A firm that hires out teaching kit needs a small white humanoid robot for primary and lower secondary classrooms. Pupils program it to walk, gesture, speak, listen and show moods. Each unit goes to a new school every few weeks. It will be knocked over, twisted and picked up by its limbs, so the firm's own staff must be able to change a battery or a scuffed outer part with a screwdriver. It should look friendly and clean from the front, with no screws, sockets or wires in view.

It is a middle-priced product. The maker is a small plastics and electronics assembler. It has no paint shop, and its people assemble by hand.

| Need | Target or limit |
|---|---|
| Volume | 3,000 a year |
| Height | 300 mm |
| Hire case, standing, inside | 210 wide, 150 deep, 330 mm high |
| Mass | 1.1 kg at most |
| Head | turns 50° each way; nods 8° each way at any turn |
| Arms | raise forward by 80°; each hand holds 20 g |
| Face | five moods, legible at 4 m |
| Walking | steps of 10 mm or more on desks and floors |
| Standing | does not tip on an 8° slope |
| Battery | 25 min of unbroken walking |
| Charging | within 8 h, from USB-C at 5 V, 1.5 A |
| Rough handling, no damage | 30 N on a toe; 20 N on the side of the head; 0.34 N m twist on a hand; 0.8 N m on an arm pushed sideways; any powered joint forced until its drive gives |
| Fingers | no gap behind a bending knee admits a 5 mm rod |
| Stop | one button on the robot ends all powered movement |
| Use | indoors, dry |

## Design

**What the classroom asks of each joint**

Walking needs five driven axes a leg: hip roll and pitch, knee, ankle pitch and roll. Two for the neck and two for each arm (shoulder pitch, elbow) make sixteen. Shoulder roll, wrists and fingers are posed by hand and held by friction, which saves drives and lets them yield as far as their stops.

I budget 990 g: head 280, trunk 330, each arm 50, each leg 140. The hard case is standing on one leg. The hip then carries head, trunk and arms at 33 mm and the lifted leg at 66 mm: 9.81 × (0.71 × 0.033 + 0.14 × 0.066) = 0.32 N m upright. Leaning over the foot should bring this to about 0.25 N m.

**Fitting five drives into a 74 mm leg**

The hip lies 74 mm up, the knee 46 and the ankle 20, so pitch axes are only 26 to 28 mm apart.

| Choice | Taken | Alternative, and why it loses |
|---|---|---|
| Servo | slim, 23.5 × 8 × 17 mm, 0.45 N m stall | common micro, 23 × 12 × 29: with horn and bush it takes over 30 of the 37 mm inside the knee and leaves too little room for the webs |
| Hip and ankle | roll and pitch axes cross in one ring | stacked axes: at least one more 8 mm servo thickness at each joint |
| Roll drive | 26:14 gears | direct: 0.15 N m continuous against 0.25 needed |
| Outer parts | moulded | printed: needs finishing and paint for gloss, and there is no paint shop |

I count a third of stall torque as continuous.

| Axis | Needed, N m | Continuous, N m |
|---|---|---|
| Hip roll | 0.25 | 0.45 × 1.86 × 0.93 / 3 = 0.26 |
| Ankle roll, weight at the pad's edge | 0.94 × 9.81 × 0.0155 = 0.14 | 0.26 |
| Ankle pitch | weight up to 16 mm off the ankle | 0.15 |
| Knee, thigh at 30° | 0.9 × 9.81 × 0.014 = 0.12 | 0.15 |
| Shoulder, arm level with 20 g | 0.044 | 0.15 |
| Elbow, with 20 g | about 0.026 | 0.03 (nano servo) |
| Nod, at 12° | 0.28 × 9.81 × 0.057 × 0.21 = 0.03 | 0.15 |

Neck yaw carries only friction and inertia, because a 20 × 27 × 4 mm ball bearing takes the head's weight.

**Teeth the size of a grain of rice**

At stall the roll pinion's 5.25 mm pitch radius sees 0.45 / 0.00525 = 86 N. On a 3.5 mm face this gives about 880 MPa of contact stress (0.418 √(wE/ρ), with w = 26 N/mm and 1/ρ = 0.86/mm). Soft stainless steel would dent there. The pinions, and the gear sectors that are one with the yokes, are therefore hardened 420 stainless. A separate sector would need screws in a bar only 3.5 mm thick.

**A foot that can be kicked**

The sole plate is 1.21 mm steel with two tabs, 10 mm wide, bent up to the ankle yoke. A shoulder screw ties each tab to it, so both share a knock: 15 N × 17 mm / 2.44 mm³ = 105 MPa at the bend, against a yield of 355. Ribs in the foot's upper back the tabs. A cross of ribs also reaches through the plate's rear slot, so the pad bears to 23 mm behind the ankle.

**Keeping small fingers out, and limbs within their stops**

Eight fins on the thigh fill the wedge behind the knee and pass into slots in the shin. The widest gap between them is 4.6 mm, at their rear edges.

Fixed stops protect leads and gears from hands: the neck at 63°, the hip at 23° outward, the shoulder 3° beyond its travel of -10 to 90°. The wrist's stop lug sees 0.34 / 0.0072 = 47 N and about 23 MPa in bending.

**A face of 192 squares**

A 16 × 12 LED matrix on a 5 mm pitch shines through an opal visor. A baffle gives each LED its own cell, so it lights one clear square. At full white the LEDs would draw 192 × 15 mA = 2.9 A, so their supply is limited to 0.9 A.

**What each piece is made of**

Every half shell parts at mid-depth and draws straight forward or back. That asks for draft, walls of about 1.6 mm on limbs and 2 mm on head and trunk, and screws driven from behind. The trunk's frame is two ribbed plates that close round servos, bearing and hip journals.

| Pieces | Material | Process |
|---|---|---|
| Outer shells, hatch, ears, feet, baffle | ABS | injection moulding |
| Head chassis, neck yoke | PC-ABS | injection moulding, drilled; yoke's bearing seat turned |
| Visor, hip lenses | PC | injection moulding |
| Trunk frame, two halves | PA6-GF30 | injection moulding |
| Fingers, thumbs | PA6 | injection moulding |
| Shoulder stubs, idler bushes | acetal | injection moulding |
| Hip and ankle yokes, pinions, horns | stainless steel 420 | metal injection moulding; teeth hardened |
| Sole plates | steel S355 | stamped, bent, zinc plated |
| Sole pads | rubber | die cut |
| Three circuit boards | FR4 | etched, reflowed |

With 6,000 of each yoke, 12,000 pinions and 36,000 horns a year, moulding these metal shapes pays better than cutting teeth and splined bores.

Bought whole are the sixteen servos, bearing, display, speakers, microphones, battery, pins, O-rings and screws.

**Power and leads**

The pack is two 18650 cells, 7.4 V, 3 Ah, 20 A. All sixteen servos stalled take 16 A and the rest 1.4 A, so pack and fuse carry 17.4 A. Leg leads climb behind the joints and pass each hip in one slack sleeve. The head's leads go through the hollow neck, whose front window also passes their plugs.

**Putting it together, and getting back in**

Servos are centred and given their horns first. Feet, shins, hands and arms are built as units. Hip yokes, arms and neck are laid in the rear frame half, the front half closes over them, and the thighs close round the hips. Boards follow, then head and trunk shells. The battery comes out behind four screws. The chest, pelvis and flanks are separate panels, so one scuffed piece can be replaced once battery and back are off. Fingers are pinned, so a scuffed one goes with its whole hand; a foot's upper also takes a 2 mm hex driver.

**Check against the brief**

| Target | Verdict |
|---|---|
| Height, case | met: 300 high, 183 wide, 134 mm deep |
| Mass | met on the budget, 990 g; to be weighed |
| Head | met: 60° turn; nod 12° ahead, 9° at full turn |
| Arms, 20 g | raising met: 90°, torques above; the fingers' grip on 20 g to be tested |
| Face at 4 m | square size met: 5 mm is 4 arc minutes and normal sight resolves 1; the five moods are still to be drawn, and tested with the brightness |
| Steps | planned at 15 mm; to be tested. Safe walking on desks is missed until there is a fence for the edge |
| 8° slope | about 11° backward (23 mm heel, 119 mm centre of mass), less with head and arms thrown back. With 20 g in each hand, arms 40° back would lose (0.03 + 2 × 0.044 × sin 40°) / (1.03 × 9.81) = 0.0085 m and leave 7°, a miss. So their travel ends at 10° back, which leaves nearly 9°. Forced on to their fixed stop at 13°, they lose 0.0049 m, which leaves 8.6°. That is 1.3 mm to spare on budgeted masses, so 8° isn't shown: the centre of mass must be found fore and aft, then tested, and the heel lengthened if it falls short |
| Walking time | not shown: 3 Ah / 6.4 A = 28 min, but the robot halts at 6.5 V, before the pack is empty, and 25 min takes 2.7 Ah. To be tested with an aged pack; if short, it needs larger cells |
| Charging | met: 3 Ah / 0.8 A = 3.8 h, plus the taper; USB-C's 7.5 W allows 3 Ah × 8.4 V / 7.5 W = 3.4 h before losses |
| Rough handling | ankle tabs and wrist lug hold by the sums above; the other pieces in those load paths, ears, arms and forced joints to be tested, as are a fall from standing and a lift by one limb |
| 5 mm rod | met between the fins; outer ends to be tested |
| Stop button | met: it cuts the servo supply |
| Indoors, dry | met: no seals needed |
| Clean front | sockets and leads lie behind or inside; the toe cap hides the ankle's front screw from straight ahead, but it shows from a little above, a miss until it has a cover |
| Programming, speech | speakers and microphones are in; a link for pupils' programs isn't in the model yet and must be chosen |
| 3,000 a year, middle price | processes chosen for the volume; not costed, and mirrored shells mean many moulds |

Some weak spots stay open. Hip roll has almost no continuous margin, and needs a stronger servo unless a heat run clears this one. There are no brakes, so a stopped robot goes limp and may fall; the firm has yet to be asked about that. There are no slip clutches either, so a forced joint loads the servo's own gears, whose strength its maker must confirm. Some shells would touch at combined extremes, and only the controller's paired limits prevent it; against hands they need stops or more room. Toppling off a desk is not covered by any calculation here.

That last one is the gravest, because a kilogram could land on a child. Before release each kit needs a fence for the desk's edge, tested with stumbling and limp robots; it adds cost and something to carry. Still to be worked out are its height, against a robot whose centre of mass is 119 mm up, its hold on desks of different thickness, and how it travels: beside the robot the hire case has only 27 mm to spare in width, 16 in depth and 30 in height. The model has no fence.

design.py (build123d, millimetres) builds the pieces and their assembly, and ends with product, the parts list, where each made piece names the folder of its shop programs. Its other words: bodies: what moves as one, the first standing still; joins: how the copies of a body hold; joints: a tree, each at 0 in the pose drawn; stops: copies that meet at the end of a range; couples: gears, screws, belts and cables; cables: drawn only; order: each copy with the way it comes from, and how far; show: about six seconds of the product at work; yearly: how many are made in a year; spec: the ratings, loads, sizes and flows of such a product; drives: what moves each axis; tools: tool points with their payload; balances: it walks, flies, swims or balances. Part 1 of 4:

FILE: design.py
"""A 300 mm classroom robot with sixteen servo axes, a light-matrix face and moulded shells."""

import math
from bisect import bisect
from functools import cache

from build123d import *


ADD, CUT, KEEP = Mode.ADD, Mode.SUBTRACT, Mode.INTERSECT
FRONT, BACK = -1, 1  # the two halves of a link part at y = 0
LEFT, RIGHT = 1, -1  # the robot's own left is +x

# Moulding
DRAFT = 0.6  # degrees, on ribs, bosses and rims
SKIN_DRAFT = 1.5  # degrees, where a skin meets the parting
WALL = 1.6  # limbs
SHELL = 2.0  # head and trunk
RIB = 1.2
FIT = 0.1  # a side, round what lies in a pocket
LEAD_IN = 0.4  # at the mouths of pockets and bores
BITE = 0.04  # a side, by which crush ribs and clamping ribs grip a servo or horn
GAP = 0.3  # between links that move
SEAM, SEAM_DRAFT = 0.06, 0.5  # between panels: a side at the parting, and how it opens
GROOVE_W, GROOVE_DEEP, COLLAR_GROOVE = 0.7, 0.7, 1.9  # moulded seams

# Thread-forming screws, 2 x 6, all driven from behind, from below or from inside
SCREW_D, SCREW_L = 2.0, 6.0
PILOT_D, PILOT_DEEP, PILOT_DRAFT, CLEAR_D = 1.7, 6.5, 0.7, 2.3  # the pilot tapers to 1.55
BOSS_D, WELL_D, TUBE_D, SEAT = 4.2, 4.4, 6.6, 1.5
SPIGOT_D, SPIGOT_H = 3.8, 1.2  # each front boss enters the back half's tube and locates it
SCREW_Y = SPIGOT_H + FIT + SEAT  # the heads' seat behind the parting

# Slim servo, 23.5 x 8 x 17; the case lies along +x from its top, the tail points down
SERVO_L, SERVO_T, SERVO_H, SERVO_NOSE, SERVO_R = 23.5, 8.0, 17.0, 4.5, 2.5
SERVO_TAIL = SERVO_L - SERVO_NOSE
LUG_L, LUG_W, LUG_T, LUG_PITCH, LUG_SCREW_D = 4.0, 5.0, 1.8, 27.5, 1.6  # tapped lugs of the version in the feet
SPLINE_D, SPLINE_ROOT, SPLINE_TEETH, SPLINE_L = 4.0, 3.4, 15, 3.0  # standard 15-tooth servo spline, tapped M2
NANO_L, NANO_H, NANO_NOSE, NANO_NECK, NANO_NECK_D = 16.0, 13.5, 4.0, 2.3, 6.0  # elbow servo
HORN_L, HORN_W, HORN_T, HORN_BEVEL = 8.0, 6.4, 3.6, 0.6
HORN_OUT = GAP + HORN_T  # from the case top to the horn's face
PIN_D, PIN_PLAY, BUSH_D, BUSH_L, BUSH_LIP = 3.0, 0.08, 5.0, 2.0, 0.9
PIVOT_HEAD, PIVOT_THREAD = (5.0, 2.0), (2.0, 3.0)  # shoulder screws with a 3 mm shoulder: diameter and length of head and M2 thread

# Yokes and roll gears; x is measured outward from the leg's axis
CASE_TOP = -9.2  # the pitch and knee servos point inward from here
CASE_FOOT = CASE_TOP + SERVO_H
YOKE_H, YOKE_IN, YOKE_OUT, YOKE_WEB, YOKE_ARM = 8.0, 7.0, 10.5, 1.1, 2.3
THRUST_D, THRUST_H, ROLL_JOURNAL, TRUNNION_D, ANKLE_SHOULDER = 5.0, 0.2, 2.7, 5.0, 2.0  # collars and journals of the roll axes; the ankle's long idler; its screws' shoulder
MODULE, PINION_TEETH, SECTOR_TEETH, TOOTH_SHIFT, ROOT_R, BACKLASH = 0.75, 14, 26, 0.3, 0.25, 0.08  # the pinion's teeth are shifted out, the sector's in
ROLL_RATIO = SECTOR_TEETH / PINION_TEETH
PINION_X = SERVO_NOSE - SERVO_L / 2
PINION_Z = math.sqrt((MODULE * (PINION_TEETH + SECTOR_TEETH) / 2) ** 2 - PINION_X ** 2)
CHEEK_Y = YOKE_OUT + GAP
PAD_T, PAD_HOLE, SOLE_T = 2.0, 5.0, 1.21

# Axes
LEG_X, HIP_Z, KNEE_Z = 33.0, 74.0, 46.0
ANKLE_Z = PAD_T + SOLE_T + SERVO_T / 2 + PINION_Z
SHOULDER_X, SHOULDER_Z = 49.0, 139.5
ARM_SWING, ARM_SPREAD = 15.0, 22.0  # degrees forward and outward, as it stands
SPREAD_RANGE = (15.0, 70.0)
SWING_RANGE, YAW_RANGE, OVERRUN = (-10, 90), 60, 3  # degrees of shoulder pitch, and of neck yaw each way; their end stops lie so much further
HIP_ROLL_RANGE = (-10, 20)  # degrees inward and outward; the outward stop lies OVERRUN further
ELBOW_Z = -33.5  # from the shoulder, along the arm
WRIST_X, WRIST_Z, WRIST_TILT = 1.3, -66.5, 11.0
NOD_Z = 172.0

# Thigh and shin: rows (z, x0, x1, depth, fullness)
THIGH = [(41, -21.2, 20, 21.5, 2.6), (53, -20.3, 19.5, 21.2, 2.3), (62, -19, 18.2, 20.3, 2.2), (73, -17, 15.9, 19.5, 2.7), (83, -15, 12.8, 19, 2.8)]
THIGH_RIM = [(-24, 54.9), [(-19.3, 57.8), (-10.3, 64.2), (-1, 70.9), (7, 76.8)], (12, 80.6, 0), (14.5, 79), (24, 66)]
RIM_FALL = 3.0  # degrees by which the rim falls toward the front, to pass under the pelvis
KNEE_SEAM = [(0, 53.2), (6.5, 52.8), (10.5, 50.6), (14.3, 46.6), (17.5, 44.1), (21.5, 43.2)]
KNEE_BEND, SHIN_BACK_FALL = 45.0, 20.0  # thigh and shin share the wedge behind the knee
SHIN = [(10, -20, 19.8, 21, 2.7), (15, -21.7, 21.4, 22.3, 2.7), (21, -22.6, 22.1, 23, 2.7), (28, -22.7, 22.1, 23.3, 2.7), (37, -22, 21.3, 23.2, 2.7), (46, -20.8, 20.1, 22.8, 2.7), (56, -19.6, 19, 22, 2.7)]
SHIN_ARCH = [(0, 24.1), (6, 23.8), (11, 22.7), (15, 20.3), (17.5, 16.8), (19, 13)]
THIGH_SCREWS, SHIN_SCREWS = [(-14.4, 55.3), (12.2, 58.5)], [(-16.3, 29.6), (16.3, 29.6)]
BUSH_X, ANKLE_BUSH_X = 10.7, 17.2  # where the idler journals enter their bush seats
FIN_T = 1.6  # the fins of the knee's finger guard, at the parting
KNEE_FINS = [(-17.5, 11.4, 10.2), (-11.8, 17.6, 15), (-7.5, 19.6, 16.7), (-2.9, 20.4, 16.7), (2.9, 20.3, 16.7), (6.7, 19.4, 16.7), (12.2, 16.7, 14.4), (16, 12.4, 11)]  # x, and y of root and tip; all gaps are under 5
HORN_EAR_R, IDLER_EAR_R, KNUCKLE_R, KNEE_WEB, KNEE_PIN_L = 6.8, 4.0, 6.2, (11.2, 17.0), 8.0  # the webs of the knee; x span of the one that holds its pin
LEAD_WAY, LEAD_DEEP = 3.4, 12.0  # half width and depth of the notches for the leads
SLEEVE_D, CLIP_Y, CLIP_Z = 2.8, 12.5, 59.0  # the braided sleeve over a leg's four leads, and where the thigh holds it
LENS, LENS_T = [(-10.9, 55.3), (-10.9, 65, 0.6), (-12.6, 65, 0.6), (-17.3, 61.2, 0.6), (-17.9, 55.3)], 4.0

# Foot: rows (y, half width, top, fullness)
FOOT = [(-49, 2, 8, 2), (-48, 7.5, 13, 2.3), (-45.5, 13, 18, 2.6), (-41, 17.2, 21.8, 2.8), (-35, 19, 23.3, 2.8), (-29, 19.1, 21.5, 2.7), (-23, 19.1, 15.4, 2.6), (-15, 19.1, 13.2, 2.6), (0, 19.1, 12.7, 2.6), (13, 19, 12.7, 2.6), (21, 17, 12.3, 2.6), (26, 12, 11, 2.4), (28.3, 6.5, 9, 2.2), (29, 2, 7, 2)]
FOOT_WAIST, FOOT_RIM, FOOT_SIDE = 5.8, 2.2, 2.8  # height of its widest line and of its rim; wall at the widest line
SCOOP_X, SCOOP_R, SCOOP_Z = 13.2, 60.0, 6.3  # room for the shin's skirt as the ankle rolls
COLLAR = (12.8, -16.0, 17.5, 18.5)  # half width, front, back and top of the collar round the ankle
TOE_SEAM = -22.0  # the toe cap is a piece of its own, and goes on after the ankle's front screw
FOOT_SCREWS, TOE_SCREW = [(-10, -18.8), (10, -18.8), (-8.8, 19.8), (8.8, 19.8)], (0, -38.5)
SOLE = [(-15.9, -35, 6), (-8, -44.5, 6), (8, -44.5, 6), (15.9, -35, 6), (15.9, 13, 5), (11, 23.5, 2), (-11, 23.5, 2), (-15.9, 13, 5)]
PAD = [(7.7, -44.5, 5), (15.5, -35, 5), (15.5, -5, 1.5), (11, -3, 1.5), (11, 3, 1.5), (15.5, 5, 1.5), (15.5, 16.5, 4), (5.3, 16.5, 1.5), (5.3, 23.5, 2)]  # half of it, notched round the screws
HEEL_RIBS = (4.5, 17.5, 23.3)  # half width, front and back of the cross of ribs that bears on the pad's heel
TAB_W, TAB_R, TAB_SLIT, TAB_BEND = 10.0, 4.8, 1.3, 1.2  # the sole plate's two lanced pivot tabs

# Head: half of its front outline (x, z), from the chin up
HEAD = [(0, 157.7), (18, 158), (34, 160.1), (45, 163.1), (56.5, 168.5), (66, 176.7), (72, 187.2), (74.5, 201), (75.3, 222), (74.6, 244), (72, 257), (67.5, 267.3), (60.3, 278), (51.5, 286.3), (37, 294.3), (19, 298.8), (0, 300)]
HEAD_Z, HEAD_DEPTH, HEAD_FULL = 224.0, 67.0, 2.7
WINDOW = [(0, 175.1), (20, 175.9), (40, 179), (52, 184), (59.3, 193), (62.3, 205), (62.8, 219), (61.8, 234), (58.5, 246.5), (53, 254), (43.5, 259.8), (22, 264.6), (0, 265.6)]
WINDOW_STEP, VISOR_SUNK, VISOR_T, VISOR_Y = 2.4, 1.2, 1.8, -30.0
BROW_SEAM_X, CHIN_SEAM_X = 44.3, 40.0
EAR_Z, EAR_NECK_R = 219.3, 22.5
EAR = [(24.8, 75.2), (24.8, 75.8), [(25.8, 77.2), (23.6, 80.2)], (19.8, 83.3), (18.7, 83.3), (18.4, 84.2), [(15, 85.5), (8, 86.4)], (0, 86.7)]  # (radius, x)
EAR_ROOM = [(21, 68.6), (20.8, 79.6), (17, 82.3), [(13.5, 83.9), (7, 84.8)], (0, 85)]
EAR_BEAD = (24.2, 68.8, 70.2)  # radius and span of the bead that the head's shells trap
EAR_KEY = (2.0, 73.2)  # width and outer x of the two keys behind the bead
SOUND_D, SOUND_HOLES = 2.0, [(10.5, 20, 9), (6.8, 30, 5)]  # arcs (radius, degrees apart, count), 9% of the cone
SPEAKER_D, SPEAKER_T, SPEAKER_X = 28.0, 4.5, 80.5
BROW_SCREWS, CHEEK_SCREWS, CHIN_SCREWS = [(27, 290.3)], [(55, 273.5), (57.5, 177.5)], [(30, 165)]  # they hold the rear shell
FACE_SCREWS = [(way * x, z) for x, z in ((38, 266.5), (29, 171.8)) for way in (1, -1)]
MIC_D, MIC_T, MIC_Y, MIC_Z = 6.0, 3.0, -33.0, 172.5  # behind the chin seams
DISPLAY = (92.0, 68.0, 1.6, 219.5, -42.0)  # width, height, board, centre height, y of its back
PIXELS, PIXEL_PITCH, BAFFLE = (16, 12), 5.0, (-63.3, 135.0)  # the light baffle's crown and radius, 0.7 behind the visor
DISPLAY_SCREWS = [(x, DISPLAY[3] + z) for x in (43, -43) for z in (31, -31)]
HEAD_BOARD = (62.0, 50.0, 230.0, -24.0)  # width, height, centre height, y of its underside
TRUNK_SOCKETS, DISPLAY_SOCKET, MIC_SOCKET, SPEAKER_SOCKET = [(-4.5, -21.0), (2.0, -21.0)], (-26.5, -13.0), (27.0, 12.0), (27.0, -3.5)  # on it: power and data, display; the last two also mirrored
BOARD_T, BOARD_INSET = 1.6, 3.2

# Neck
NECK_R, NECK_FOOT, NECK_TOP = 21.7, 150.6, 161.5
NECK_HOLE = (22.8, 25.4)  # half axes of the head's opening
BEARING = (20.0, 27.0, 4.0)  # 6704: bore, outside, width
BEARING_Z = 145.3
HUB_D, HUB_LEAD = BEARING[0] + 0.02, 0.4  # the bearing's seat and its lead-in
HUB_WINDOW = (4.3, 8.5)  # flat side and radius of the hub's windows, which pass a 4-way plug of 6.75 x 3.2
YAW_TOP = BEARING_Z - GAP  # the yaw servo's case top
YAW_TOOTH, YAW_GROOVE = (5.0, 14.8, 1.4), (12.1, 15.4)  # the yaw stop: width and outer y of the frame's tooth, and how far it enters the yoke; radii of its groove there
NOD_TOP = -SERVO_H / 2  # the nod servo's case top, along x
NOD_EAR, NOD_WEB, NOD_CHEEK, NOD_SHOULDER = 3.8, 2.0, 3.5, 5.0  # the chassis's wall for the pivot screw; the yoke's wall behind the horn; its idler cheek; the screw's shoulder
NOD_INSERT_X, INSERT_D = NOD_TOP + SERVO_H + FIT + NOD_EAR, 3.0  # face and size of the M2 insert that takes the screw

# Trunk: half of its front outline (x, z), from the crotch up, before the leg openings are cut
TRUNK = [(0, 59.3), (12, 59.9), (24, 62.3), (34.5, 67.5), (41, 75.5), (44.5, 84), (46.1, 92.5), (46.8, 101.5), (46.6, 108.5), (45.7, 116.5), (44.3, 123.5), (42, 131), (40.1, 138), (39.3, 144.5), (38.2, 150), (34, 153.9), (26, 155.7), (13, 156.5), (0, 156.7)]
TRUNK_Z, TRUNK_DEPTH, TRUNK_FULL = 107.0, 40.0, 2.6
LEG_OPENING = [(5, 58.6), [(9, 60.2), (12.5, 62.1), (17, 65.5)], (23.7, 70.8), (50, 91.5), (50, 50), (5, 50)]
LEG_RELIEF = (2.6, 9.0)  # degrees by which the openings widen toward the front and toward the back
WAIST_SEAM = [(0, 86.6), (13.5, 87.3), (26.6, 90.1), (36, 93.7), (46.6, 98), (52, 100.3)]
FLANK_SEAM = [(26.6, 90.1), (27.2, 100), (27.9, 110), (29, 116.3), (31.7, 121.5), (36.2, 127), (41, 132.5), (52, 144.5)]
COLLAR_SEAM = [(0, 147.1), (10, 147.3), (17.5, 148.7), (22.5, 151.4), (25.8, 155), (28, 159)]
ARM_HOLE_R, ARM_HOLE_Z = 10.3, 137.7
HATCH, HATCH_Y = (37.5, 86.0, 122.0), 22.0  # half width, bottom, top; its parting
PACK, PACK_PLAY = (68.0, 37.0, 19.0, 105.5), 0.6  # two 18650 cells side by side: width, depth, height, centre height; a side in its tray
PACK_BACK = PACK[1] - CHEEK_Y
PACK_PAD, PAD_X, PAD_SQUEEZE = (14.0, 3.0, 7.0), 21.0, 1.0  # two foam pads between pack and hatch
PLUG, PLUG_MOUTH, PLUG_NOSE = (10.2, 5.2, 10.0), 103.0, 5.5  # the XT30 plug on the pack's back, its mouth's height, and how far the socket enters

# Trunk frame: two plates with ribs between them but for its hip cheeks
FRAME = [(0, 65.5), (9.7, 65.5, 1), (14, 70, 0), (23, 73.2, 0), (38, 84.8, 0), (40.5, 96, 3), (40.5, 117, 3), (35.1, 127, 3), (35.1, 146, 2), (30, 150.3, 2), (0, 150.3)]
FRAME_Y = CHEEK_Y + SHELL
HIP_BALL, HIP_BALL_Y = (LEG_X - 0.3, HIP_Z + 1.3, 10.2), 15.2  # centre x, z and radius; crown
SHOULDER_TOP = 26.0  # the shoulder servos' case top, along x
STUB_D, STUB_COLLAR, STUB_END_D = 12.0, (14.5, 32.0, 33.5), 9.0
STUB_LUG = (3.0, 2.3, 10.0)  # the shoulder's stop lug, on the collar: half width on the axis and at its tip, and its reach
HIP_STOP = (6.4, 8.0, 11.0)  # the hip's stop rib: its span along the yoke from the roll axis, and its length up to the screw boss
LAMP_X, LAMP_Z = 7.0, 69.0
FRAME_SCREWS = [(way * x, z) for x, z in ((25.5, 147), (35.8, 91.8)) for way in (1, -1)]
CHEST_SCREWS = [(30.3, 128, 22), (-30.3, 128, 22), (0, 91.5, 29)]  # (x, z, depth of the joint)
PELVIS_SCREWS = [(9, 77, 25), (-9, 77, 25)]
FLANK_SCREWS = [(36.2, 101, 20), (35.2, 112.5, 20)]
BACK_SCREWS = [(way * x, z, y) for x, z, y in ((29.5, 140, 20), (16.5, 77.5, 20)) for way in (1, -1)]
HATCH_SCREWS = [(way * 21.5, z, 28) for z in (118.3, 90.5) for way in (1, -1)]
LEG_SLOT, SIDE_NOTCH, NECK_WINDOW = (4.5, 81.5), (33.5, 122.0), (6.5, 136.3, 144.0)  # ways of the leads: half width and top; inner x and height; half width, bottom and top
SERVO_BOARD = (52.0, 47.0, 121.0, -17.0)  # width, height, centre height, y of its underside
POWER_BOARD = (50.0, 22.0, 133.4, 20.6)
POWER_CORNER, POWER_SCREWS = 7.0, [(21.8, -7.8), (-21.8, -7.8)]
USB_AT, BUTTON_X, BUTTON_UP, BUTTON_D = (0, 3.0), 12.0, 3.0, 6.0  # on the power board
BUTTON_H = 16.8  # the caps stand 2.7 out of the back, for a stroke of 2.3
CHARGE_LAMP, LIGHT_PIPE, PIPE_FOOT = (-19.0, 0.0), (3.0, 11.0, 23.4), (4.0, 4.0)  # on the power board; diameter, length and inner end of its light pipe; diameter and length of the foot that traps it
SOCKET_X, SOCKET_PITCH = 22.0, 4.35  # the servo board's two columns of eight sockets
PACK_WIRES, CHARGER_SOCKET, HEAD_SOCKETS, LAMP_SOCKET = (-11.5, -19.6), (-9.8, 11.8), [(4.5, 8.3), (-2.0, 8.3)], (11.0, 19.0)  # all on its front
LINK_SOCKET = (10.6, -7.5)  # on the power board's underside
LEAD_NOTCH = 3.2

# Arm: x outward and z up the arm from the shoulder's centre; rows as for the legs
BALL_R, BALL_DROP = 12.2, 14.3  # the shoulder is a sphere above and an egg below
SLEEVE = [(-32, -10.3, 12.4, 9.3, 2.4), (-23, -10.3, 12.6, 9.4, 2.4), (-16, -9.4, 12.3, 9.6, 2.3), (-10, -8.2, 11.8, 9.9, 2.2), (-5, -7, 11.3, 9.9, 2.2)]
SLEEVE_ENDS = [(-14, -12.6), (-14, -29.6), (14, -26.9), (14, -6.9)]
ELBOW_BARREL = (-9.0, 10.3, 7.8, 3.4)  # x0, x1, radius, edge radius
NANO_TOP = ELBOW_BARREL[1] + 0.1 - NANO_NECK  # the elbow servo's case top, along x
DISC_R, DISC_T, STUB_NECK, PIVOT_D, RING_GAP = 6.5, 4.0, 6.4, 5.0, 1.15  # friction hinge in the ball
UPPER_ARM_SCREWS, FOREARM_SCREWS = [(1.4, -16.3)], [(-7.5, -48), (11.5, -49)]
FOREARM = [(-73, -12.5, 15.5, 14.8, 2.3), (-66, -14.4, 18.1, 16.3, 2.3), (-58, -15.8, 19.6, 17, 2.3), (-50, -15.7, 19.8, 17, 2.3), (-41, -15, 19.4, 16.2, 2.3), (-36, -13.7, 18.7, 15.2, 2.3), (-31, -12, 17.6, 13.8, 2.3), (-25, -9.5, 16, 12, 2.3)]
FOREARM_TOP = [(-20, -34), (-12.5, -30.6), (-9.3, -30.6), None, None, (10.7, -27.9), (15.6, -26.2, 1), (22, -30)]  # the notch goes between its ears
NOTCH_FRONT, NOTCH_BACK, ELBOW_PIN_L = -41.1, -31.6, 6.0

# Hand: from the wrist, along its axis
PALM = [(-29, -6.8, 10.4, 15.3, 4), (-24, -7.2, 11.3, 15.4, 4), (-16, -8, 12.7, 15.3, 3.7), (-10, -9.5, 13.4, 14.8, 3), (-4.5, -10.8, 13, 13.4, 2.5), (-1.5, -11.3, 11.8, 11.8, 2.2), (2.5, -11, 11, 11, 2)]
PALM_EDGE, PALM_TOP = [(-14, -17.5), (-6.5, -21), (1.6, -24.4), (16, -27.6)], 1.2
WRIST_COLLAR, CUFF_R = (10.9, -2.6), 1.2  # radius and lower edge of the collar on the palm; the blend of the forearm's cuff
PALM_SCREWS = [(4.5, -9)]
WRIST_PEG_D, WRIST_FLANGE_D, WRIST_WALL = 8.0, 11.0, (1.6, 5.2)  # the last is the forearm's bulkhead
SHOULDER_RING, WRIST_RING, THUMB_RING = (7.0, 1.5), (6.0, 1.2), (4.0, 1.2)  # bore and cord of the O-rings that brake them, squeezed 19 to 23%
THUMB_GAP, THUMB_WASHER = 0.92, (2.7, 6.0, 0.5)  # the thumb's ring lies under a washer, which its screw clamps to the spigot
KNUCKLE, FINGER_PITCH, FINGER_CURL, TIP_CURL = (1.5, -21.2), 8.2, (68.0, 71.0, 76.0), 66.0  # three fingers
THUMB, THUMB_Y, THUMB_LEAN, THUMB_CURL, THUMB_SWING = (-8.8, -10.2), -16.4, 42.0, 12.0, 30.0
FINGER_R, FINGER_W, FINGER_EDGE, FINGER_L, THUMB_L, TIP_L = 4.6, 8.0, 3.2, 11.8, 8.2, 4.6
TONGUE_T, TONGUE_R, FINGER_PIN_D = 3.0, 2.5, 2.0
FINGER_POCKET, TIP_HOLE_END = (3.1, 5.0, 2.3, -2.2), -2.7  # x0, x1, half height and floor of the coring; y at which a tip's pin hole ends
STOP_R, STOP_H, STOP_HALF = 2.0, 1.8, 28.0  # the thumb's stop: inner radius, height, half angle


# ---------------------------------------------------------------- features

def slope(degrees):
    return math.tan(math.radians(degrees))


def turned(x, z, degrees):
    c, s = math.cos(math.radians(degrees)), math.sin(math.radians(degrees))
    return x * c - z * s, x * s + z * c


def both_sides(points):
    """A run of (x, z) from the middle outward, completed to run from left to right."""
    return [(-x, z) for x, z in reversed(points) if x] + list(points)


def paired(points):
    return [(way * x, z) for x, z in points for way in (1, -1)]


def rect(x0, x1, z0, z1, r=0):
    return [(x0, z0, r), (x1, z0, r), (x1, z1, r), (x0, z1, r)]


def grown(points, by):
    """A closed run of points, each moved outward."""
    run = [Vector(p[0], p[1]) for p in points]
    hand = math.copysign(1, sum(a.cross(b).Z for a, b in zip(run, run[1:] + run[:1])))
    out = []
    for a, b, c in zip(run[-1:] + run[:-1], run, run[1:] + run[:1]):
        m, n = (Vector(d.Y, -d.X).normalized() * hand for d in (b - a, c - b))
        out.append(b + (m + n) * (by / (1 + m.dot(n))))
    return out


def contour(outline, grow=0.0):
    """A face in XY. The outline lists corners (x, y) or (x, y, radius); a list among them is a spline from corner to corner, a list alone a closed one."""
    flat = [(p, isinstance(item, list)) for item in outline for p in (item if isinstance(item, list) else [item])]
    points = grown([p for p, _ in flat], grow)
    corners = [k for k, (_, smooth) in enumerate(flat) if not smooth]
    if not corners:
        return Face(Wire([Edge.make_spline(points, periodic=True)]))
    runs = [(points + points)[a:b + 1] for a, b in zip(corners, corners[1:] + [corners[0] + len(points)])]
    face = Face(Wire([Edge.make_line(*run) if len(run) == 2 else Edge.make_spline(run) for run in runs]))
    for k in corners:
        if len(flat[k][0]) > 2 and flat[k][0][2]:
            face = face.fillet_2d(flat[k][0][2], [face.vertices().sort_by_distance(points[k])[0]])
    return face


def across(y):
    """The front view's plane, at depth y."""
    return Plane.XZ.offset(-y)


def slab(outline, y0, y1, draft=DRAFT, mode=ADD, grow=0.0, on=across):
    """An outline drawn from y0, where it has its size, to y1. It narrows by the draft, or widens by a negative one."""
    ends = [on(y0) * contour(outline, grow), on(y1) * contour(outline, grow - slope(draft) * abs(y1 - y0))]
    loft(ends, ruled=True, mode=mode)


def post(x, z, d, y0, y1, draft=DRAFT, mode=ADD, on=across):
    """A round boss or hole from y0, where it has its size, to y1."""
    a, b = (on(y).from_local_coords((x, z)) for y in (y0, y1))
    far, plane = d / 2 - slope(draft) * abs(y1 - y0), Plane(a, z_dir=b - a)
    add(Solid.make_cone(d / 2, far, abs(y1 - y0), plane) if draft else Solid.make_cylinder(d / 2, abs(y1 - y0), plane), mode=mode)


def level(z):
    """The plan's plane, at height z."""
    return Plane.XY.offset(z)


def beside(x):
    """The side view's plane, at x."""
    return Plane.YZ.offset(x)


def barrel(d, x0, x1, z, mode=ADD, y=0.0):
    """A plain cylinder along x."""
    post(y, z, d, x0, x1, 0, mode, beside)


def spun(outline, axis, side=0, mode=ADD, at=(0, 0, 0)):
    """An outline in the front view's plane, revolved about a line through at: all round, or through one half only."""
    face = Pos(at) * (across(0) * contour(outline))
    way = axis.direction.cross(face.center() - Vector(at)).Y * side
    revolve(face, Axis(at, axis.direction * (-1 if way < 0 else 1)), 180 if side else 360, mode=mode)


def keep_half(side, y=0.0):
    with Locations((0, y + side * 200, 150)):
        Box(400, 400, 600, mode=KEEP)


def bulge(n, count):
    """Points (across, high) at even steps along a quarter of a unit superellipse, from its side to its crown."""
    fine = [(math.cos(t) ** (2 / n), math.sin(t) ** (2 / n)) for t in (k * math.pi / 800 for k in range(400))] + [(0, 1)]
    run = [0]
    for a, b in zip(fine, fine[1:]):
        run.append(run[-1] + math.dist(a, b))
    out = []
    for k in range(count):
        s = run[-1] * k / count
        i = max(j for j, r in enumerate(run) if r <= s)
        t = (s - run[i]) / (run[i + 1] - run[i])
        out.append(tuple(p + (q - p) * t for p, q in zip(fine[i], fine[i + 1])))
    return out + [(0, 1)]


def steady(rows, count=14):
    """Rows at even steps, on curves that pass through the given ones and never overshoot them."""
    steps = [math.hypot(b[0] - a[0], max(abs(v - u) for u, v in zip(a[1:4], b[1:4]))) for a, b in zip(rows, rows[1:])]
    rates = [[(v - u) / h for u, v in zip(a, b)] for a, b, h in zip(rows, rows[1:], steps)]
    slopes = [rates[0], *([2 * p * q / (p + q) if p * q > 0 else 0 for p, q in zip(a, b)] for a, b in zip(rates, rates[1:])), rates[-1]]
    out = []
    for i in range(count):
        s, k = i * sum(steps) / (count - 1), 0
        while k < len(steps) - 1 and s > steps[k]:
            s, k = s - steps[k], k + 1
        t, h = s / steps[k], steps[k]
        out.append([(1 + 2 * t) * (1 - t) ** 2 * a + t * (1 - t) ** 2 * h * p + t * t * (3 - 2 * t) * b + t * t * (t - 1) * h * q for a, b, p, q in zip(rows[k], rows[k + 1], slopes[k], slopes[k + 1])])
    return out


def hull(rows, side, wall=0.0, mode=ADD):
    """Half a limb, lofted up z through rows (z, x0, x1, depth, fullness); with a wall, the room in it. It starts a little past the parting."""
    past, sections = 1.0 if wall else 0.5, []
    for z, x0, x1, depth, n in steady(rows):
        half, high, lean = (x1 - x0) / 2 - wall, depth - wall + past, slope(SKIN_DRAFT)
        quarter = [((half - lean * high * b) * a, high * b - past) for a, b in bulge(n, 6)]
        points = [Vector((x0 + x1) / 2 + a, side * b, z) for a, b in quarter + [(-a, b) for a, b in quarter[-2::-1]]]
        step = (points[1] - points[0]).length
        arch = Edge.make_spline(points, [Vector(-lean, way * side, 0) * step for way in (1, -1)], parameters=list(range(13)), scale=False)
        sections.append(Wire([arch, Edge.make_line(points[-1], points[0])]))
    add(Solid.make_loft(sections), mode=mode)


def read_off(table, x):
    """The values that a table of rows (x, values...) gives between its rows."""
    k = min(max(bisect(table, (x,)), 1), len(table) - 1)
    t = (x - table[k - 1][0]) / (table[k][0] - table[k - 1][0])
    return [a + (b - a) * t for a, b in zip(table[k - 1][1:], table[k][1:])]


@cache
def pillow(rim, centre, depth, n, side, wall=0.0):
    """Half a head or trunk: one patch that swells from its front outline, and eases into an oval toward the crown; with a wall, the room in it."""
    ring = Edge.make_spline([p - Vector(0, centre) for p in grown(both_sides(rim)[1:], -wall)], periodic=True)
    spots = [ring.position_at(k / 720) for k in range(720)]
    wide, tall = max(p.X for p in spots), (max(p.Y for p in spots) - min(p.Y for p in spots)) / 2
    radii = sorted((math.atan2(p.Y / tall, p.X / wide), math.hypot(p.X / wide, p.Y / tall)) for p in spots if p.X > -1)
    arch = [(k / 100, *p) for k, p in enumerate(bulge(n, 100)[::-1])]
    past, high, grid = 1.5 + wall / 4, depth - wall, []
    for v in (k / 11 for k in range(-11, 12)):
        grid.append([])
        for u in (k / 11 for k in range(-11, 12)):
            p, q = u * math.sqrt(1 - v * v / 2), v * math.sqrt(1 - u * u / 2)  # a square, laid on a disc
            (a, b), turn = read_off(arch, math.hypot(p, q)), math.atan2(q, abs(p))
            c, s = math.cos(turn), math.sin(turn)
            oval = (c ** (2 + a) + abs(s) ** (2 + a)) ** (-1 / (2 + a))
            size = a * (1 - slope(SKIN_DRAFT) * b) * (oval + (read_off(radii, turn)[0] - oval) * a ** 2)
            grid[-1].append((math.copysign(size * c * wide, p), side * ((high + past) * b - past), centre + size * s * tall))
    patch = Shell.make_loft([Wire([Edge.make_spline(row, parameters=list(range(len(row))))]) for row in grid]).face()
    return Solid(Shell([patch, Face(patch.outer_wire())])).fix()


def at_each(places):
    """A pattern of places (x, z), or (x, z, y), in the front view."""
    return Locations([(x, sum(y), z) for x, z, *y in places])


def screws_outside(places, side, reach):
    """On a half's form: spigots in front, wells down to the screws' seats behind."""
    with at_each(places):
        if side == FRONT:
            post(0, 0, SPIGOT_D, -0.5, SPIGOT_H)
        else:
            post(0, 0, WELL_D, SCREW_Y, reach, -DRAFT, CUT)


def screws_inside(places, side, reach):
    """In a half's room: bosses with pilots in front, tubes behind."""
    with BuildPart() as one:
        post(0, 0, BOSS_D if side == FRONT else TUBE_D, -2 * side, side * reach, -DRAFT)
    with BuildPart() as hole:
        if side == FRONT:
            post(0, 0, PILOT_D, 2, -PILOT_DEEP, PILOT_DRAFT)
        else:
            post(0, 0, SPIGOT_D + 0.1, SPIGOT_H + FIT, -0.5, -4)
            post(0, 0, CLEAR_D, 0, SCREW_Y + 0.5, 0)
    with at_each(places):
        add(one.part, mode=CUT)
        add(hole.part)


def boss(x, z, side, start, reach):
    """In a room: a boss from the wall to start, with its pilot."""
    post(x, z, BOSS_D, side * start, side * reach, -DRAFT, CUT)
    post(x, z, PILOT_D, side * (start - 0.5), side * (start + PILOT_DEEP - 1), PILOT_DRAFT)


def rib(x0, x1, z0, z1, side, reach, start=-2.0, mode=CUT):
    """Inside a link's room: a rib from its wall to start, measured from the parting."""
    slab(rect(x0, x1, z0, z1), side * start, side * reach, -DRAFT, mode)


def gusset(outline, on, at, root, tip):
    """A thin web with that outline, about the plane on(at). It tapers from the point root to the point tip."""
    plane, rise = on(at), Vector(*tip) - Vector(*root)
    with BuildPart() as web:
        slab(outline, at - 2, at + 2, 0, on=on)
        start, way = plane.from_local_coords(root), plane.from_local_coords(tip) - plane.from_local_coords(root)
        slab(rect(-RIB / 2, RIB / 2, -60, 60), rise.length, 0, -DRAFT, KEEP, on=Plane(start, x_dir=plane.z_dir, z_dir=way).offset)
    return web.part


def pocket(x0, x1, z0, z1, side, deep, mode=ADD):
    """Inside a link's room: a pocket that opens at the parting."""
    slab(rect(x0, x1, z0, z1), side * deep, -side * 0.7, -DRAFT, mode)


def lead_in(x0, x1, z0, z1, side, mouth=0.0, mode=ADD):
    """The chamfer round the mouth of a pocket that is FIT larger than this outline."""
    slab(rect(x0, x1, z0, z1), mouth + side * (LEAD_IN + FIT), mouth - side * FIT, -45, mode)


def crush_ribs(spots, y0, y1, mode=CUT):
    """Half-round ribs from a pocket's mouth y0 down to y1. Each spot is a point (x, z) on what they grip, and the way out of it; a cone leads it in."""
    way = math.copysign(1, y1 - y0)
    with BuildPart() as one:
        post(0, 0, RIB, y0 + way * 3 * LEAD_IN, y1, 0)
        post(0, 0, RIB, y0 + way * 3 * LEAD_IN, y0 + way * LEAD_IN, 20)
    with at_each([(x + out_x * (RIB / 2 - BITE), z + out_z * (RIB / 2 - BITE)) for x, z, out_x, out_z in spots]):
        add(one.part, mode=mode)


def above_and_below(xs, z, thick):
    return [(x, z + way * thick / 2, 0, way) for x in xs for way in (1, -1)]


def at_both_ends(x0, x1, zs):
    return [(x, z, way, 0) for z in zs for x, way in ((x0, -1), (x1, 1))]


def horn_seat(x0, x1, z, side):
    """Inside a link's room: half of a horn's pocket. Crush ribs take up the play at its flats."""
    pocket(x0, x1, z - HORN_W / 2 - FIT, z + HORN_W / 2 + FIT, side, HORN_L / 2 + 0.03)
    lead_in(x0 + LEAD_IN, x1 - LEAD_IN, z - HORN_W / 2, z + HORN_W / 2, side)
    crush_ribs(above_and_below(((x0 + x1) / 2 - 0.6, (x0 + x1) / 2 + 0.7), z, HORN_W), 0, side * (HORN_L / 2 + 0.5))


def bush_seat(x, z):
    """Inside a link's room: the pin's hole from x outward, and the seat of its bush behind a lip."""
    barrel(PIN_D + 0.4, x - 0.5, x + BUSH_LIP + 0.5, z)
    barrel(BUSH_D + 0.04, x + BUSH_LIP, x + BUSH_LIP + BUSH_L + FIT, z)


def shell(form, room):
    """A moulding: its outer form, which the cavity gives, less its room, which the core gives."""
    with BuildPart() as half:
        add(form)
        add(room, mode=CUT)
    return half.part


def opposite(piece):
    """The same piece for the robot's right side."""
    with BuildPart() as other:
        mirror(piece, about=Plane.YZ)
    return other.part


# ---------------------------------------------------------------- legs

def below_knee(lift):
    """All that lies under the knee seam, raised by lift."""
    seam = [(x, z + lift) for x, z in both_sides(KNEE_SEAM)]
    return [(-27, 0), (-27, seam[0][1]), seam[0], seam[1:-1], seam[-1], (27, seam[-1][1]), (27, 0)]


def cut_knee_wedge(lift, degrees, way):
    """Cuts away all that lies above (way 1) or below (way -1) a plane that rises backward from under the knee."""
    z = KNEE_SEAM[-1][1] + lift
    slab([(-3, z - 3 * slope(degrees)), (30, z + 30 * slope(degrees)), (30, z + way * 50), (-3, z + way * 50)], -28, 28, 0, CUT, on=beside)


def knee_web(x0, x1, r, side, high):
    """A web that is round about the knee, and rises by high to meet the thigh."""
    with BuildPart() as web:
        barrel(2 * r, x0 - 1, x1 + 1, KNEE_Z)
        if high:
            slab(rect(-r, r, KNEE_Z, KNEE_Z + high), x0 - 1, x1 + 1, 0, on=beside)
        slab(rect(x0, x1, KNEE_Z - 10, KNEE_Z + max(high - 0.5, r + 0.5)), 0, side * 10, mode=KEEP)
    return web.part


def knee_fin(x, root, tip):
    """Side view of a fin of the guard behind the knee, ending at its foot and tip, which already stand in the shin's slot.
    It grows from a web of the knee, or is cut back to clear the shin's knuckle, servo or front half."""
    knee = KNEE_SEAM[-1][1]
    top, low = knee + GAP + root * slope(KNEE_BEND - SHIN_BACK_FALL) + 1, knee - 2 * GAP - tip * slope(SHIN_BACK_FALL)
    if CASE_TOP < x < CASE_FOOT:
        clear, top = KNUCKLE_R + 0.5, KNEE_SEAM[0][1] + 2
        slant = KNEE_Z + (SERVO_T / 2 + GAP) / math.cos(math.radians(KNEE_BEND))
        front = [(0, KNEE_Z + clear + 0.2), (clear, KNEE_Z + clear, clear - 0.5), (clear, slant - clear), (slant - low, low)]
    elif x < CASE_TOP - HORN_OUT - RIB:
        front = [(0, KNEE_Z + 2 * GAP), (KNEE_Z + 2 * GAP - low, low)]
    else:
        front = [(0, KNEE_Z - (HORN_EAR_R if x < 0 else IDLER_EAR_R) - 0.05), (tip - RIB, low)]
    return [(root, top), (0, top), *front, (tip, low + 0.1, 0.6)]


def knee_guard():
    with BuildPart() as guard:
        for x, root, tip in KNEE_FINS:
            with BuildPart():
                slab(knee_fin(x, root, tip), x - 2, x + 2, 0, on=beside)
                slab(rect(x - FIN_T / 2, x + FIN_T / 2, 30, 60), 0, 22, mode=KEEP)
    return guard.part


@cache
def thigh_form(side):
    with BuildPart() as form:
        hull(THIGH, side)
        keep_half(side)
        slab([*THIGH_RIM, (24, 90), (-24, 90)], -side, side * 25, -(RIM_FALL if side == FRONT else DRAFT), CUT)
        slab(below_knee(FIT if side == FRONT else 2 * GAP), -side, side * 25, -DRAFT, CUT)
        if side == BACK:
            cut_knee_wedge(GAP, KNEE_BEND - SHIN_BACK_FALL, -1)
            add(knee_guard())
        add(knee_web(CASE_TOP - HORN_OUT - RIB, CASE_TOP - GAP, HORN_EAR_R, side, 7))
        add(knee_web(*KNEE_WEB, IDLER_EAR_R, side, 6))
        screws_outside(THIGH_SCREWS, side, 25)
    return form.part


@cache
def thigh_room(side):
    floor = HIP_Z - SERVO_TAIL - FIT
    with BuildPart() as room:
        hull(THIGH, side, WALL)
        slab(below_knee(0), -2 * side, side * 25, -DRAFT, CUT, grow=floor - KNEE_SEAM[0][1])
        if side == BACK:
            cut_knee_wedge(GAP + 1.7, KNEE_BEND - SHIN_BACK_FALL, -1)
        rib(CASE_TOP - 2 * FIT - RIB, CASE_TOP - 2 * FIT, 45, HIP_Z - 10, side, 25)  # cradle of the hip pitch servo, which the two halves clamp
        rib(CASE_FOOT + 2 * FIT, CASE_FOOT + 2 * FIT + RIB, 45, HIP_Z - 9.5, side, 25)
        rib(-5.6, -5.6 + RIB, 45, HIP_Z - 13.5, side, 25, SERVO_T / 2 - BITE)
        rib(4.2, 4.2 + RIB, 45, HIP_Z - 13, side, 25, SERVO_T / 2 - BITE)
        rib(BUSH_X, 22, HIP_Z - 3.8, HIP_Z + 12, side, 25)
        rib(CASE_TOP - HORN_OUT - RIB - 0.2, CASE_TOP - 1, 38, KNEE_Z + HORN_W / 2 + 1.4, side, 25)
        rib(KNEE_WEB[0] + 1, 22, 38, KNEE_Z + 3, side, 25)
        (x0, z0), (x1, z1) = THIGH_SCREWS  # ties of the screw bosses; the first is the hip lens's shoulder
        if side == FRONT:
            rib(x0, CASE_TOP - 1, z0 - RIB / 2, z0 + RIB / 2, side, 25, LENS_T + 2 * FIT)
            rib(CASE_FOOT + 0.5, x1, z1 - 1.5, z1 + 1.5, side, 25)
        else:
            rib(-22, CASE_TOP - 1, z0 - 2.3, z0 + 2.3, side, 25)
        screws_inside(THIGH_SCREWS, side, 25)
        lead_in(CASE_TOP, CASE_FOOT, floor + 1, HIP_Z, side)
        crush_ribs(at_both_ends(CASE_TOP, CASE_FOOT, (floor + 2, HIP_Z - 11)), 0, side * 24)
        if side == BACK:
            pocket(-1.9, 1.9, 50, 57, side, LEAD_DEEP)
            jaw = SLEEVE_D / 2 - 0.15  # this clip grips the leads' sleeve
            rib(-5, 5, CLIP_Z - RIB / 2, CLIP_Z + RIB / 2, side, 25, CLIP_Y - 4)
            slab([(-jaw - 2, CLIP_Y - 4.5), (jaw + 2, CLIP_Y - 4.5), (jaw, CLIP_Y - 1.5), (jaw, CLIP_Y + jaw, 1), (-jaw, CLIP_Y + jaw, 1), (-jaw, CLIP_Y - 1.5)], CLIP_Z - RIB, CLIP_Z + RIB, 0, on=level)
        bush_seat(BUSH_X, HIP_Z)
        barrel(PIN_D, BUSH_X, CASE_FOOT + KNEE_PIN_L + 0.3, KNEE_Z)
        horn_seat(CASE_TOP - HORN_OUT - FIT, CASE_TOP, KNEE_Z, side)
        barrel(WELL_D, CASE_TOP - HORN_OUT - 2, CASE_TOP - 1, KNEE_Z)
    return room.part


@cache
def shin_form(side):
    arch = both_sides(SHIN_ARCH)
    with BuildPart() as form:
        hull(SHIN, side)
        slab(below_knee(-FIT), 0, side * 26, mode=KEEP)
        slab([(-28, 0), (-28, arch[0][1]), arch[0], arch[1:-1], arch[-1], (28, arch[0][1]), (28, 0)], -side, side * 26, -DRAFT, CUT)
        if side == BACK:
            cut_knee_wedge(-GAP, -SHIN_BACK_FALL, 1)
            add(knee_web(-7.2, 7.2, KNUCKLE_R, side, 0))
            add(knee_web(CASE_FOOT - 1, KNEE_WEB[0] - GAP, IDLER_EAR_R, side, 0))
        screws_outside(SHIN_SCREWS, side, 26)
    return form.part


@cache
def shin_room(side):
    top, low = ANKLE_Z + SERVO_TAIL + 0.15, ANKLE_Z + 8.3
    with BuildPart() as room:
        hull(SHIN, side, WALL)
        slab(below_knee(0), -2 * side, side * 26, mode=KEEP, grow=-WALL)
        if side == BACK:
            cut_knee_wedge(-GAP - 1.7, -SHIN_BACK_FALL, 1)
        rib(CASE_TOP - 2 * FIT - RIB, CASE_TOP - 2 * FIT, low, 56, side, 26)  # cradle of the ankle pitch and knee servos; the two halves clamp the first
        rib(CASE_FOOT + 2 * FIT, CASE_FOOT + 2 * FIT + RIB, low, 56, side, 26)
        rib(CASE_FOOT + 0.5, KNEE_WEB[0] + 1, KNEE_Z - 5.6, 56, side, 26)
        for x in (-5.6, 4.2):
            rib(x, x + RIB, low, top + 1, side, 26, SERVO_T / 2 - BITE)
        for way in (-1, 1):
            rib(*sorted((way * LEAD_WAY, way * 9.6 - 0.6)), top, 56, side, 26)
        rib(ANKLE_BUSH_X, 26, 10, ANKLE_Z + 3.8, side, 26)
        screws_inside(SHIN_SCREWS, side, 26)
        bush_seat(ANKLE_BUSH_X, ANKLE_Z)
        lead_in(CASE_TOP, CASE_FOOT, ANKLE_Z, top - 1, side)
        crush_ribs(at_both_ends(CASE_TOP, CASE_FOOT, (low + 1, top - 4)), 0, side * 25)
        z0, z1 = KNEE_Z - SERVO_T / 2, KNEE_Z + SERVO_T / 2
        pocket(CASE_TOP - FIT, CASE_FOOT + FIT, z0 - FIT, z1 + FIT, side, SERVO_TAIL + 0.05 if side == FRONT else SERVO_NOSE - SERVO_R)
        lead_in(CASE_TOP, CASE_FOOT, z0, z1, side)
        if side == FRONT:
            crush_ribs(above_and_below([CASE_TOP + 2.8], KNEE_Z, SERVO_T), 0, -SERVO_TAIL - 0.5)  # along the knee servo, at its loaded end
        else:
            slab(rect(-SERVO_R, SERVO_NOSE + FIT, z0 - FIT, z1 + FIT, SERVO_R), CASE_TOP - FIT, CASE_FOOT + FIT, 0, on=beside)
            pocket(-LEAD_WAY + 0.2, LEAD_WAY - 0.2, 35, KNEE_Z - 3, side, LEAD_DEEP)
            with BuildPart():  # slots for the guard's fins
                for x, root, tip in KNEE_FINS:
                    pocket(x - RIB / 2 - GAP, x + RIB / 2 + GAP, 33.5, KNEE_Z - 3, side, max(root, tip + 1) + GAP)
        barrel(BUSH_D + 0.04, CASE_FOOT - 0.5, CASE_FOOT + BUSH_L + FIT, KNEE_Z)  # the knee's bush lies between the servo and a lip
        barrel(PIN_D + 0.4, CASE_FOOT, KNEE_WEB[0], KNEE_Z)
        horn_slot = (CASE_TOP - HORN_OUT - 2.2, CASE_TOP - 0.1) if side == FRONT else (KNEE_FINS[0][0], KNEE_FINS[2][0])
        pocket(*horn_slot, KNEE_Z - HORN_EAR_R - (GAP if side == FRONT else 2.4), 58, side, HORN_EAR_R + (4.7 if side == FRONT else 3))  # slots for the thigh's webs
        pocket(KNEE_WEB[0] - GAP - 0.1, KNEE_WEB[1] + 0.4, KNEE_Z - IDLER_EAR_R - 3.4, 58, side, IDLER_EAR_R + (4.7 if side == FRONT else 1.6))
    return room.part


def involute_sector(teeth, count, towards, shift):
    """Corners and flanks of count neighbouring teeth, centred on the direction towards (degrees from +x), counterclockwise."""
    pitch, alpha = MODULE * teeth / 2, math.radians(20)
    base, root, tip = pitch * math.cos(alpha), pitch + (shift - 1.25) * MODULE, pitch + (shift + 1) * MODULE
    involute = lambda r: math.tan(a := math.acos(min(base / r, 1))) - a
    half = lambda r: math.degrees(((math.pi + 4 * shift * math.tan(alpha)) * MODULE - BACKLASH) / 4 / pitch + involute(pitch) - involute(r))
    radii, outline = [root, base, (base + pitch) / 2, pitch, (pitch + tip) / 2, tip], []
    for k in range(count):
        middle = towards + (k - (count - 1) / 2) * 360 / teeth
        up, down = ([turned(r, 0, middle + way * half(r)) for r in radii] for way in (-1, 1))
        outline += [(*up[0], ROOT_R * (k > 0)), up[1], up[2:-1], up[-1], down[-1], down[-2:1:-1], down[1], (*down[0], ROOT_R * (k < count - 1))]
    return outline


def gear(outline, wide, narrow, on):
    """Teeth that have their size at mid face. Pinion and sector narrow opposite ways, so their flanks lie together over the whole width."""
    slab(outline, wide, narrow, grow=slope(DRAFT) * abs(narrow - wide) / 2, on=on)


def spline_outline(play=0.0):
    return [turned((SPLINE_D, SPLINE_D, SPLINE_ROOT, SPLINE_ROOT)[k % 4] / 2 + play, 0, (k // 4 + (0, 0.2, 0.5, 0.7)[k % 4]) * 360 / SPLINE_TEETH) for k in range(4 * SPLINE_TEETH)]


def spline_socket():
    """The blind splined bore and the screw's hole of a horn or pinion, as it sits on its servo."""
    slab(spline_outline(0.02), 0, -SPLINE_L, 0, CUT, on=beside)
    barrel(2.2, 0, -HORN_OUT - 1, 0, CUT)


@cache
def make_horn():
    with BuildPart() as horn:
        slab(rect(-HORN_W / 2, HORN_W / 2, -HORN_L / 2, HORN_L / 2, 0.8), -GAP, -HORN_OUT, 0, on=beside)
        chamfer(horn.faces().sort_by(Axis.X)[0].edges(), HORN_BEVEL)
        spline_socket()
    return horn.part


@cache
def make_roll_pinion():
    """Four teeth of fourteen: the servo turns it 37 degrees each way. They point to +z."""
    teeth, hub = involute_sector(PINION_TEETH, 4, 90, TOOTH_SHIFT), 3.4
    with BuildPart() as pinion:
        gear([*teeth, turned(hub, 0, 180), [turned(hub, 0, a) for a in range(210, 331, 30)], (hub, 0)], -GAP - YOKE_OUT + YOKE_IN, -GAP, beside)
        spline_socket()
    return pinion.part


@cache
def yoke_core():
    """A yoke's flat underside, its window and the horn's channel. The horn slides in freely; its screw then draws its bevels onto the channel's, without play."""
    x0, x1, low, top = CASE_TOP - GAP, CASE_FOOT + GAP, -YOKE_H / 2, 12
    back, jaw, seat = CASE_TOP - HORN_OUT - FIT, HORN_W / 2 + FIT, HORN_BEVEL + 2 * FIT
    with BuildPart() as core:
        slab(rect(-16, 22, -15, 15), low, -40, 0, on=level)
        slab(rect(x0, x1, -YOKE_IN, YOKE_IN, 0.8), low, top, 0.5, grow=0.08, on=level)
        channel = [(x0 + 1, jaw), (back + seat, jaw), (back, jaw - seat), (back, seat - jaw), (back + seat, -jaw), (x0 + 1, -jaw)]
        slab(channel, low, top, 0, on=level)
        slab(channel, low + LEAD_IN, low, -30, on=level)
    return core.part


def journal(d, start, end, on):
    """A journal on one of a yoke's axes, chamfered at its end."""
    neck = end - math.copysign(0.3, end)
    post(0, 0, d, start, neck, 0, on=on)
    post(0, 0, d, neck, end, 45, on=on)

def yoke_ring(bush_x):
    """What both yokes share: the pitch axis is x, the roll axis y, and the gear sector stands on the back bar."""
    x0, x1, half = CASE_TOP - HORN_OUT - YOKE_WEB, CASE_FOOT + GAP + YOKE_ARM, YOKE_H / 2
    teeth = involute_sector(SECTOR_TEETH, 5, math.degrees(math.atan2(PINION_Z, PINION_X)), -TOOTH_SHIFT)
    with BuildPart() as ring:
        for side in (FRONT, BACK):
            slab(rect(x0, x1, -half - 1, half, 0.8), 0, side * YOKE_OUT)
            slab([(x0 - 1, side * 4.3), (CASE_TOP - 1.5, side * 9), (CASE_TOP - 0.5, side * 11), (x0 - 1, side * 11)], -6, 5, 0, CUT, on=level)
            post(0, 0, THRUST_D, side * YOKE_OUT, side * (YOKE_OUT + THRUST_H), 0)
        gear([*teeth, (teeth[-1][0], 3), (3.5, 3)], YOKE_IN - GAP, YOKE_OUT, across)
        journal(PIN_D, x1 - 1, bush_x + BUSH_LIP + BUSH_L, beside)
        add(yoke_core(), mode=CUT)
    return ring.part


@cache
def hip_yoke_moulding():
    with BuildPart() as yoke:
        add(yoke_ring(BUSH_X))
        for side in (FRONT, BACK):
            journal(PIN_D, side * YOKE_OUT, side * (YOKE_OUT + THRUST_H + ROLL_JOURNAL), across)
    return yoke.part


@cache
def make_cross_yoke():
    """The hip's yoke, in one piece with its three journals."""
    with BuildPart() as yoke:
        add(hip_yoke_moulding())
        barrel(2.2, 0, -16, 0, CUT)  # horn screw
    return yoke.part


@cache
def ankle_yoke_moulding():
    floor = CHEEK_Y + SOLE_T + FIT - ANKLE_SHOULDER
    with BuildPart() as yoke:
        add(yoke_ring(ANKLE_BUSH_X))
        barrel(TRUNNION_D, CASE_FOOT + GAP + 1, ANKLE_BUSH_X - GAP, 0)
        for side in (FRONT, BACK):  # seats of the screws' shoulders
            post(0, 0, PIN_D + FIT, side * floor, side * CHEEK_Y, 0, CUT)
    return yoke.part


@cache
def make_ankle_yoke():
    """The ankle's yoke, in one piece with its idler trunnion. A shoulder screw through each tab of the sole plate ties both tabs to it."""
    with BuildPart() as yoke:
        add(ankle_yoke_moulding())
        post(0, 0, PIVOT_THREAD[0], -CHEEK_Y, CHEEK_Y, 0, CUT)  # tapped M2
        barrel(2.2, 0, -16, 0, CUT)  # horn screw
    return yoke.part


@cache
def make_idler_bush():
    with BuildPart() as bush:
        Cylinder(BUSH_D / 2, BUSH_L, align=(Align.CENTER, Align.CENTER, Align.MIN))
        Cylinder((PIN_D + PIN_PLAY) / 2, 3 * BUSH_L, mode=CUT)
        chamfer(bush.edges().filter_by(GeomType.CIRCLE), 0.2)
    return bush.part


@cache
def make_left_hip_lens():
    """Threaded on the thigh's front screw boss; the lamp in the pelvis shines on it."""
    x, z = THIGH_SCREWS[0]
    with BuildPart() as lens:
        slab([*LENS, [(x - 2.5, z - 2.5), (x, z - 3.5), (x + 2.5, z - 2.5)]], -FIT, -FIT - LENS_T)
        post(x, z, BOSS_D + 0.25, 0, -5, 0, CUT)
    return lens.part


def shoe(wall):
    """The foot, lofted along y; with a wall, its room, which is open below."""
    sections, inset, (toe, heel) = [], FOOT_SIDE * bool(wall), (FOOT[0][0], FOOT[-1][0])
    rows = [tuple(row) for row in steady(FOOT, 26)]
    for y, half, top, n in rows:
        y += inset * (toe + heel - 2 * y) / (heel - toe)
        half, mid = max(half - inset, half / 2), 1.5 if wall else FOOT_WAIST
        top = min(read_off(rows, y + step)[1] for step in (-wall, 0, wall)) if wall else top
        arches = []
        for high, power in ((top - wall - mid, n + 0.5 * bool(wall)), (-0.5 if wall else -FOOT_WAIST * min(1, half / 12), 2.6)):
            lean = slope(SKIN_DRAFT)
            quarter = [((half - lean * abs(high) * b) * a, high * b) for a, b in bulge(power, 6)]
            points = [Vector(a, y, mid + b) for a, b in quarter + [(-a, b) for a, b in quarter[-2::-1]]]
            step = (points[1] - points[0]).length
            ways = [Vector(-lean, 0, way * math.copysign(1, high)) * step for way in (1, -1)]
            arches.append(Edge.make_line(points[-1], points[0]) if wall and high < 0 else Edge.make_spline(points, ways, parameters=list(range(13)), scale=False))
        sections.append(Wire(arches))
    add(Solid.make_loft(sections))


def cut_scoops(wall):
    for way in (-1, 1):
        r, z = SCOOP_R + wall, SCOOP_Z - wall
        spun([(0, z), (r, z, 1 + wall), (r + 0.7, 30), (0, 30)], Axis.Z, mode=CUT, at=(way * (SCOOP_X + SCOOP_R), 0, 0))


def heel_ribs(top, mode):
    """A cross of ribs that reaches down through the sole plate's rear slot, so that the pad bears to its end."""
    half, front, back = HEEL_RIBS
    slab(rect(-half, half, back - RIB, back), PAD_T, top, -DRAFT, mode, on=level)
    slab(rect(-RIB / 2, RIB / 2, front, FOOT[-1][0] - FOOT_SIDE + 0.8), PAD_T, top, -DRAFT, mode, on=level)


@cache
def shoe_form():
    half, front, back, top = COLLAR
    with BuildPart() as form:
        shoe(0)
        with Locations((0, 0, FOOT_RIM - 10)):
            Box(60, 120, 20, mode=CUT)
        heel_ribs(FOOT_WAIST, ADD)
        cut_scoops(0)
        slab(rect(-half, half, front, back, 6), 9, top, on=level)
        slab(rect(-20, 20, -CHEEK_Y - 0.7, CHEEK_Y + 0.7), 11.2, 30, -DRAFT, CUT, on=level)  # the ankle yoke's ends swing here
        post(0, ANKLE_Z, PIVOT_HEAD[0] + 1, front - 1, back + 1, 0, CUT)  # way of the ankle's screws
    return form.part


@cache
def foot_form(side):
    """The toe cap (FRONT), or the foot upper behind it (BACK)."""
    with BuildPart() as keep:
        for z in (0, 30):
            slab(rect(-30, 30, *sorted((TOE_SEAM, side * 60))), FOOT_WAIST, z, grow=-SEAM, on=level)
    with BuildPart() as form:
        add(shoe_form())
        add(keep.part, mode=KEEP)
    return form.part


@cache
def foot_room():
    half, front, back, top = COLLAR
    seat, tab = PAD_T + SOLE_T, CHEEK_Y + SOLE_T + FIT
    with BuildPart() as room:
        shoe(WALL)
        cut_scoops(1.1)
        slab(rect(-half + 0.9, half - 0.9, front + RIB, back - RIB, 5), 4, top + 1, on=level)
        for x, y in [*FOOT_SCREWS, TOE_SCREW]:
            post(x, y, BOSS_D, seat, 24 if (x, y) == TOE_SCREW else 13, -DRAFT, CUT, level)
            post(x, y, PILOT_D, seat - 0.5, seat + 5.5, PILOT_DRAFT, ADD, level)
        for x in (TAB_W / 2 - 1, 1 - TAB_W / 2):  # ribs that back the tabs against a knock on toe or heel
            for way, wall in ((-1, front + 0.5), (1, back - 0.5)):
                add(gusset([(way * tab, top + 2), (way * (tab + 0.1), 13.5), (way * (tab + 1), 12), (wall, 12), (wall, top + 2)], beside, x, (0, top + 2), (0, 11)), mode=CUT)
        slab(SOLE, seat + 0.02, 1, -DRAFT, grow=0.25, on=level)
        heel_ribs(13, CUT)
    return room.part


@cache
def make_foot_upper():
    return shell(foot_form(BACK), foot_room())


@cache
def make_toe_cap():
    return shell(foot_form(FRONT), foot_room())


def sole_holes():
    return [(x, 0, LUG_SCREW_D + 0.2) for x in (-LUG_PITCH / 2, LUG_PITCH / 2)] + [(x, y, CLEAR_D) for x, y in [TOE_SCREW, *FOOT_SCREWS]]


def tab_flat():
    """Where a pivot tab's bend begins, the middle of its bend, its hole and its tip lie in the flat."""
    start, arc = CHEEK_Y - TAB_BEND, math.pi / 2 * (TAB_BEND + 0.4 * SOLE_T)
    hole = start + arc + ANKLE_Z - PAD_T - SOLE_T - TAB_BEND
    return start, start + arc / 2, hole, hole + TAB_W / 2


@cache
def make_sole_plate():
    start, _, _, tip = tab_flat()
    top, slot = PAD_T + SOLE_T, TAB_W / 2 + TAB_SLIT
    with BuildPart() as plate:
        slab(SOLE, PAD_T, top, 0, on=level)
        for way in (-1, 1):
            slab(rect(-slot, slot, *sorted((way * start, way * (tip + TAB_SLIT)))), 0, 5, 0, CUT, on=level)
            with BuildSketch(beside(-TAB_W / 2)):
                with Locations((way * start, top + TAB_BEND)):
                    Circle(TAB_BEND + SOLE_T)
                    Circle(TAB_BEND, mode=CUT)
                    Rectangle(4, 4, align=(Align.MIN if way > 0 else Align.MAX, Align.MAX), mode=KEEP)
            extrude(amount=TAB_W)
            slab([(-TAB_W / 2, top + TAB_BEND), (TAB_W / 2, top + TAB_BEND), (TAB_W / 2, ANKLE_Z + TAB_W / 2, TAB_R), (-TAB_W / 2, ANKLE_Z + TAB_W / 2, TAB_R)], way * CHEEK_Y, way * (CHEEK_Y + SOLE_T), 0)
        post(0, ANKLE_Z, PIN_D + 0.1, -15, 15, 0, CUT)  # reamed in line after bending
        for x, y, d in sole_holes():
            post(x, y, d, 0, 5, 0, CUT, level)
    return plate.part


def pad_outline():
    return PAD + [(-x, y, r) for x, y, r in PAD[::-1]]


def pad_holes():
    return [TOE_SCREW, *FOOT_SCREWS[:2]]
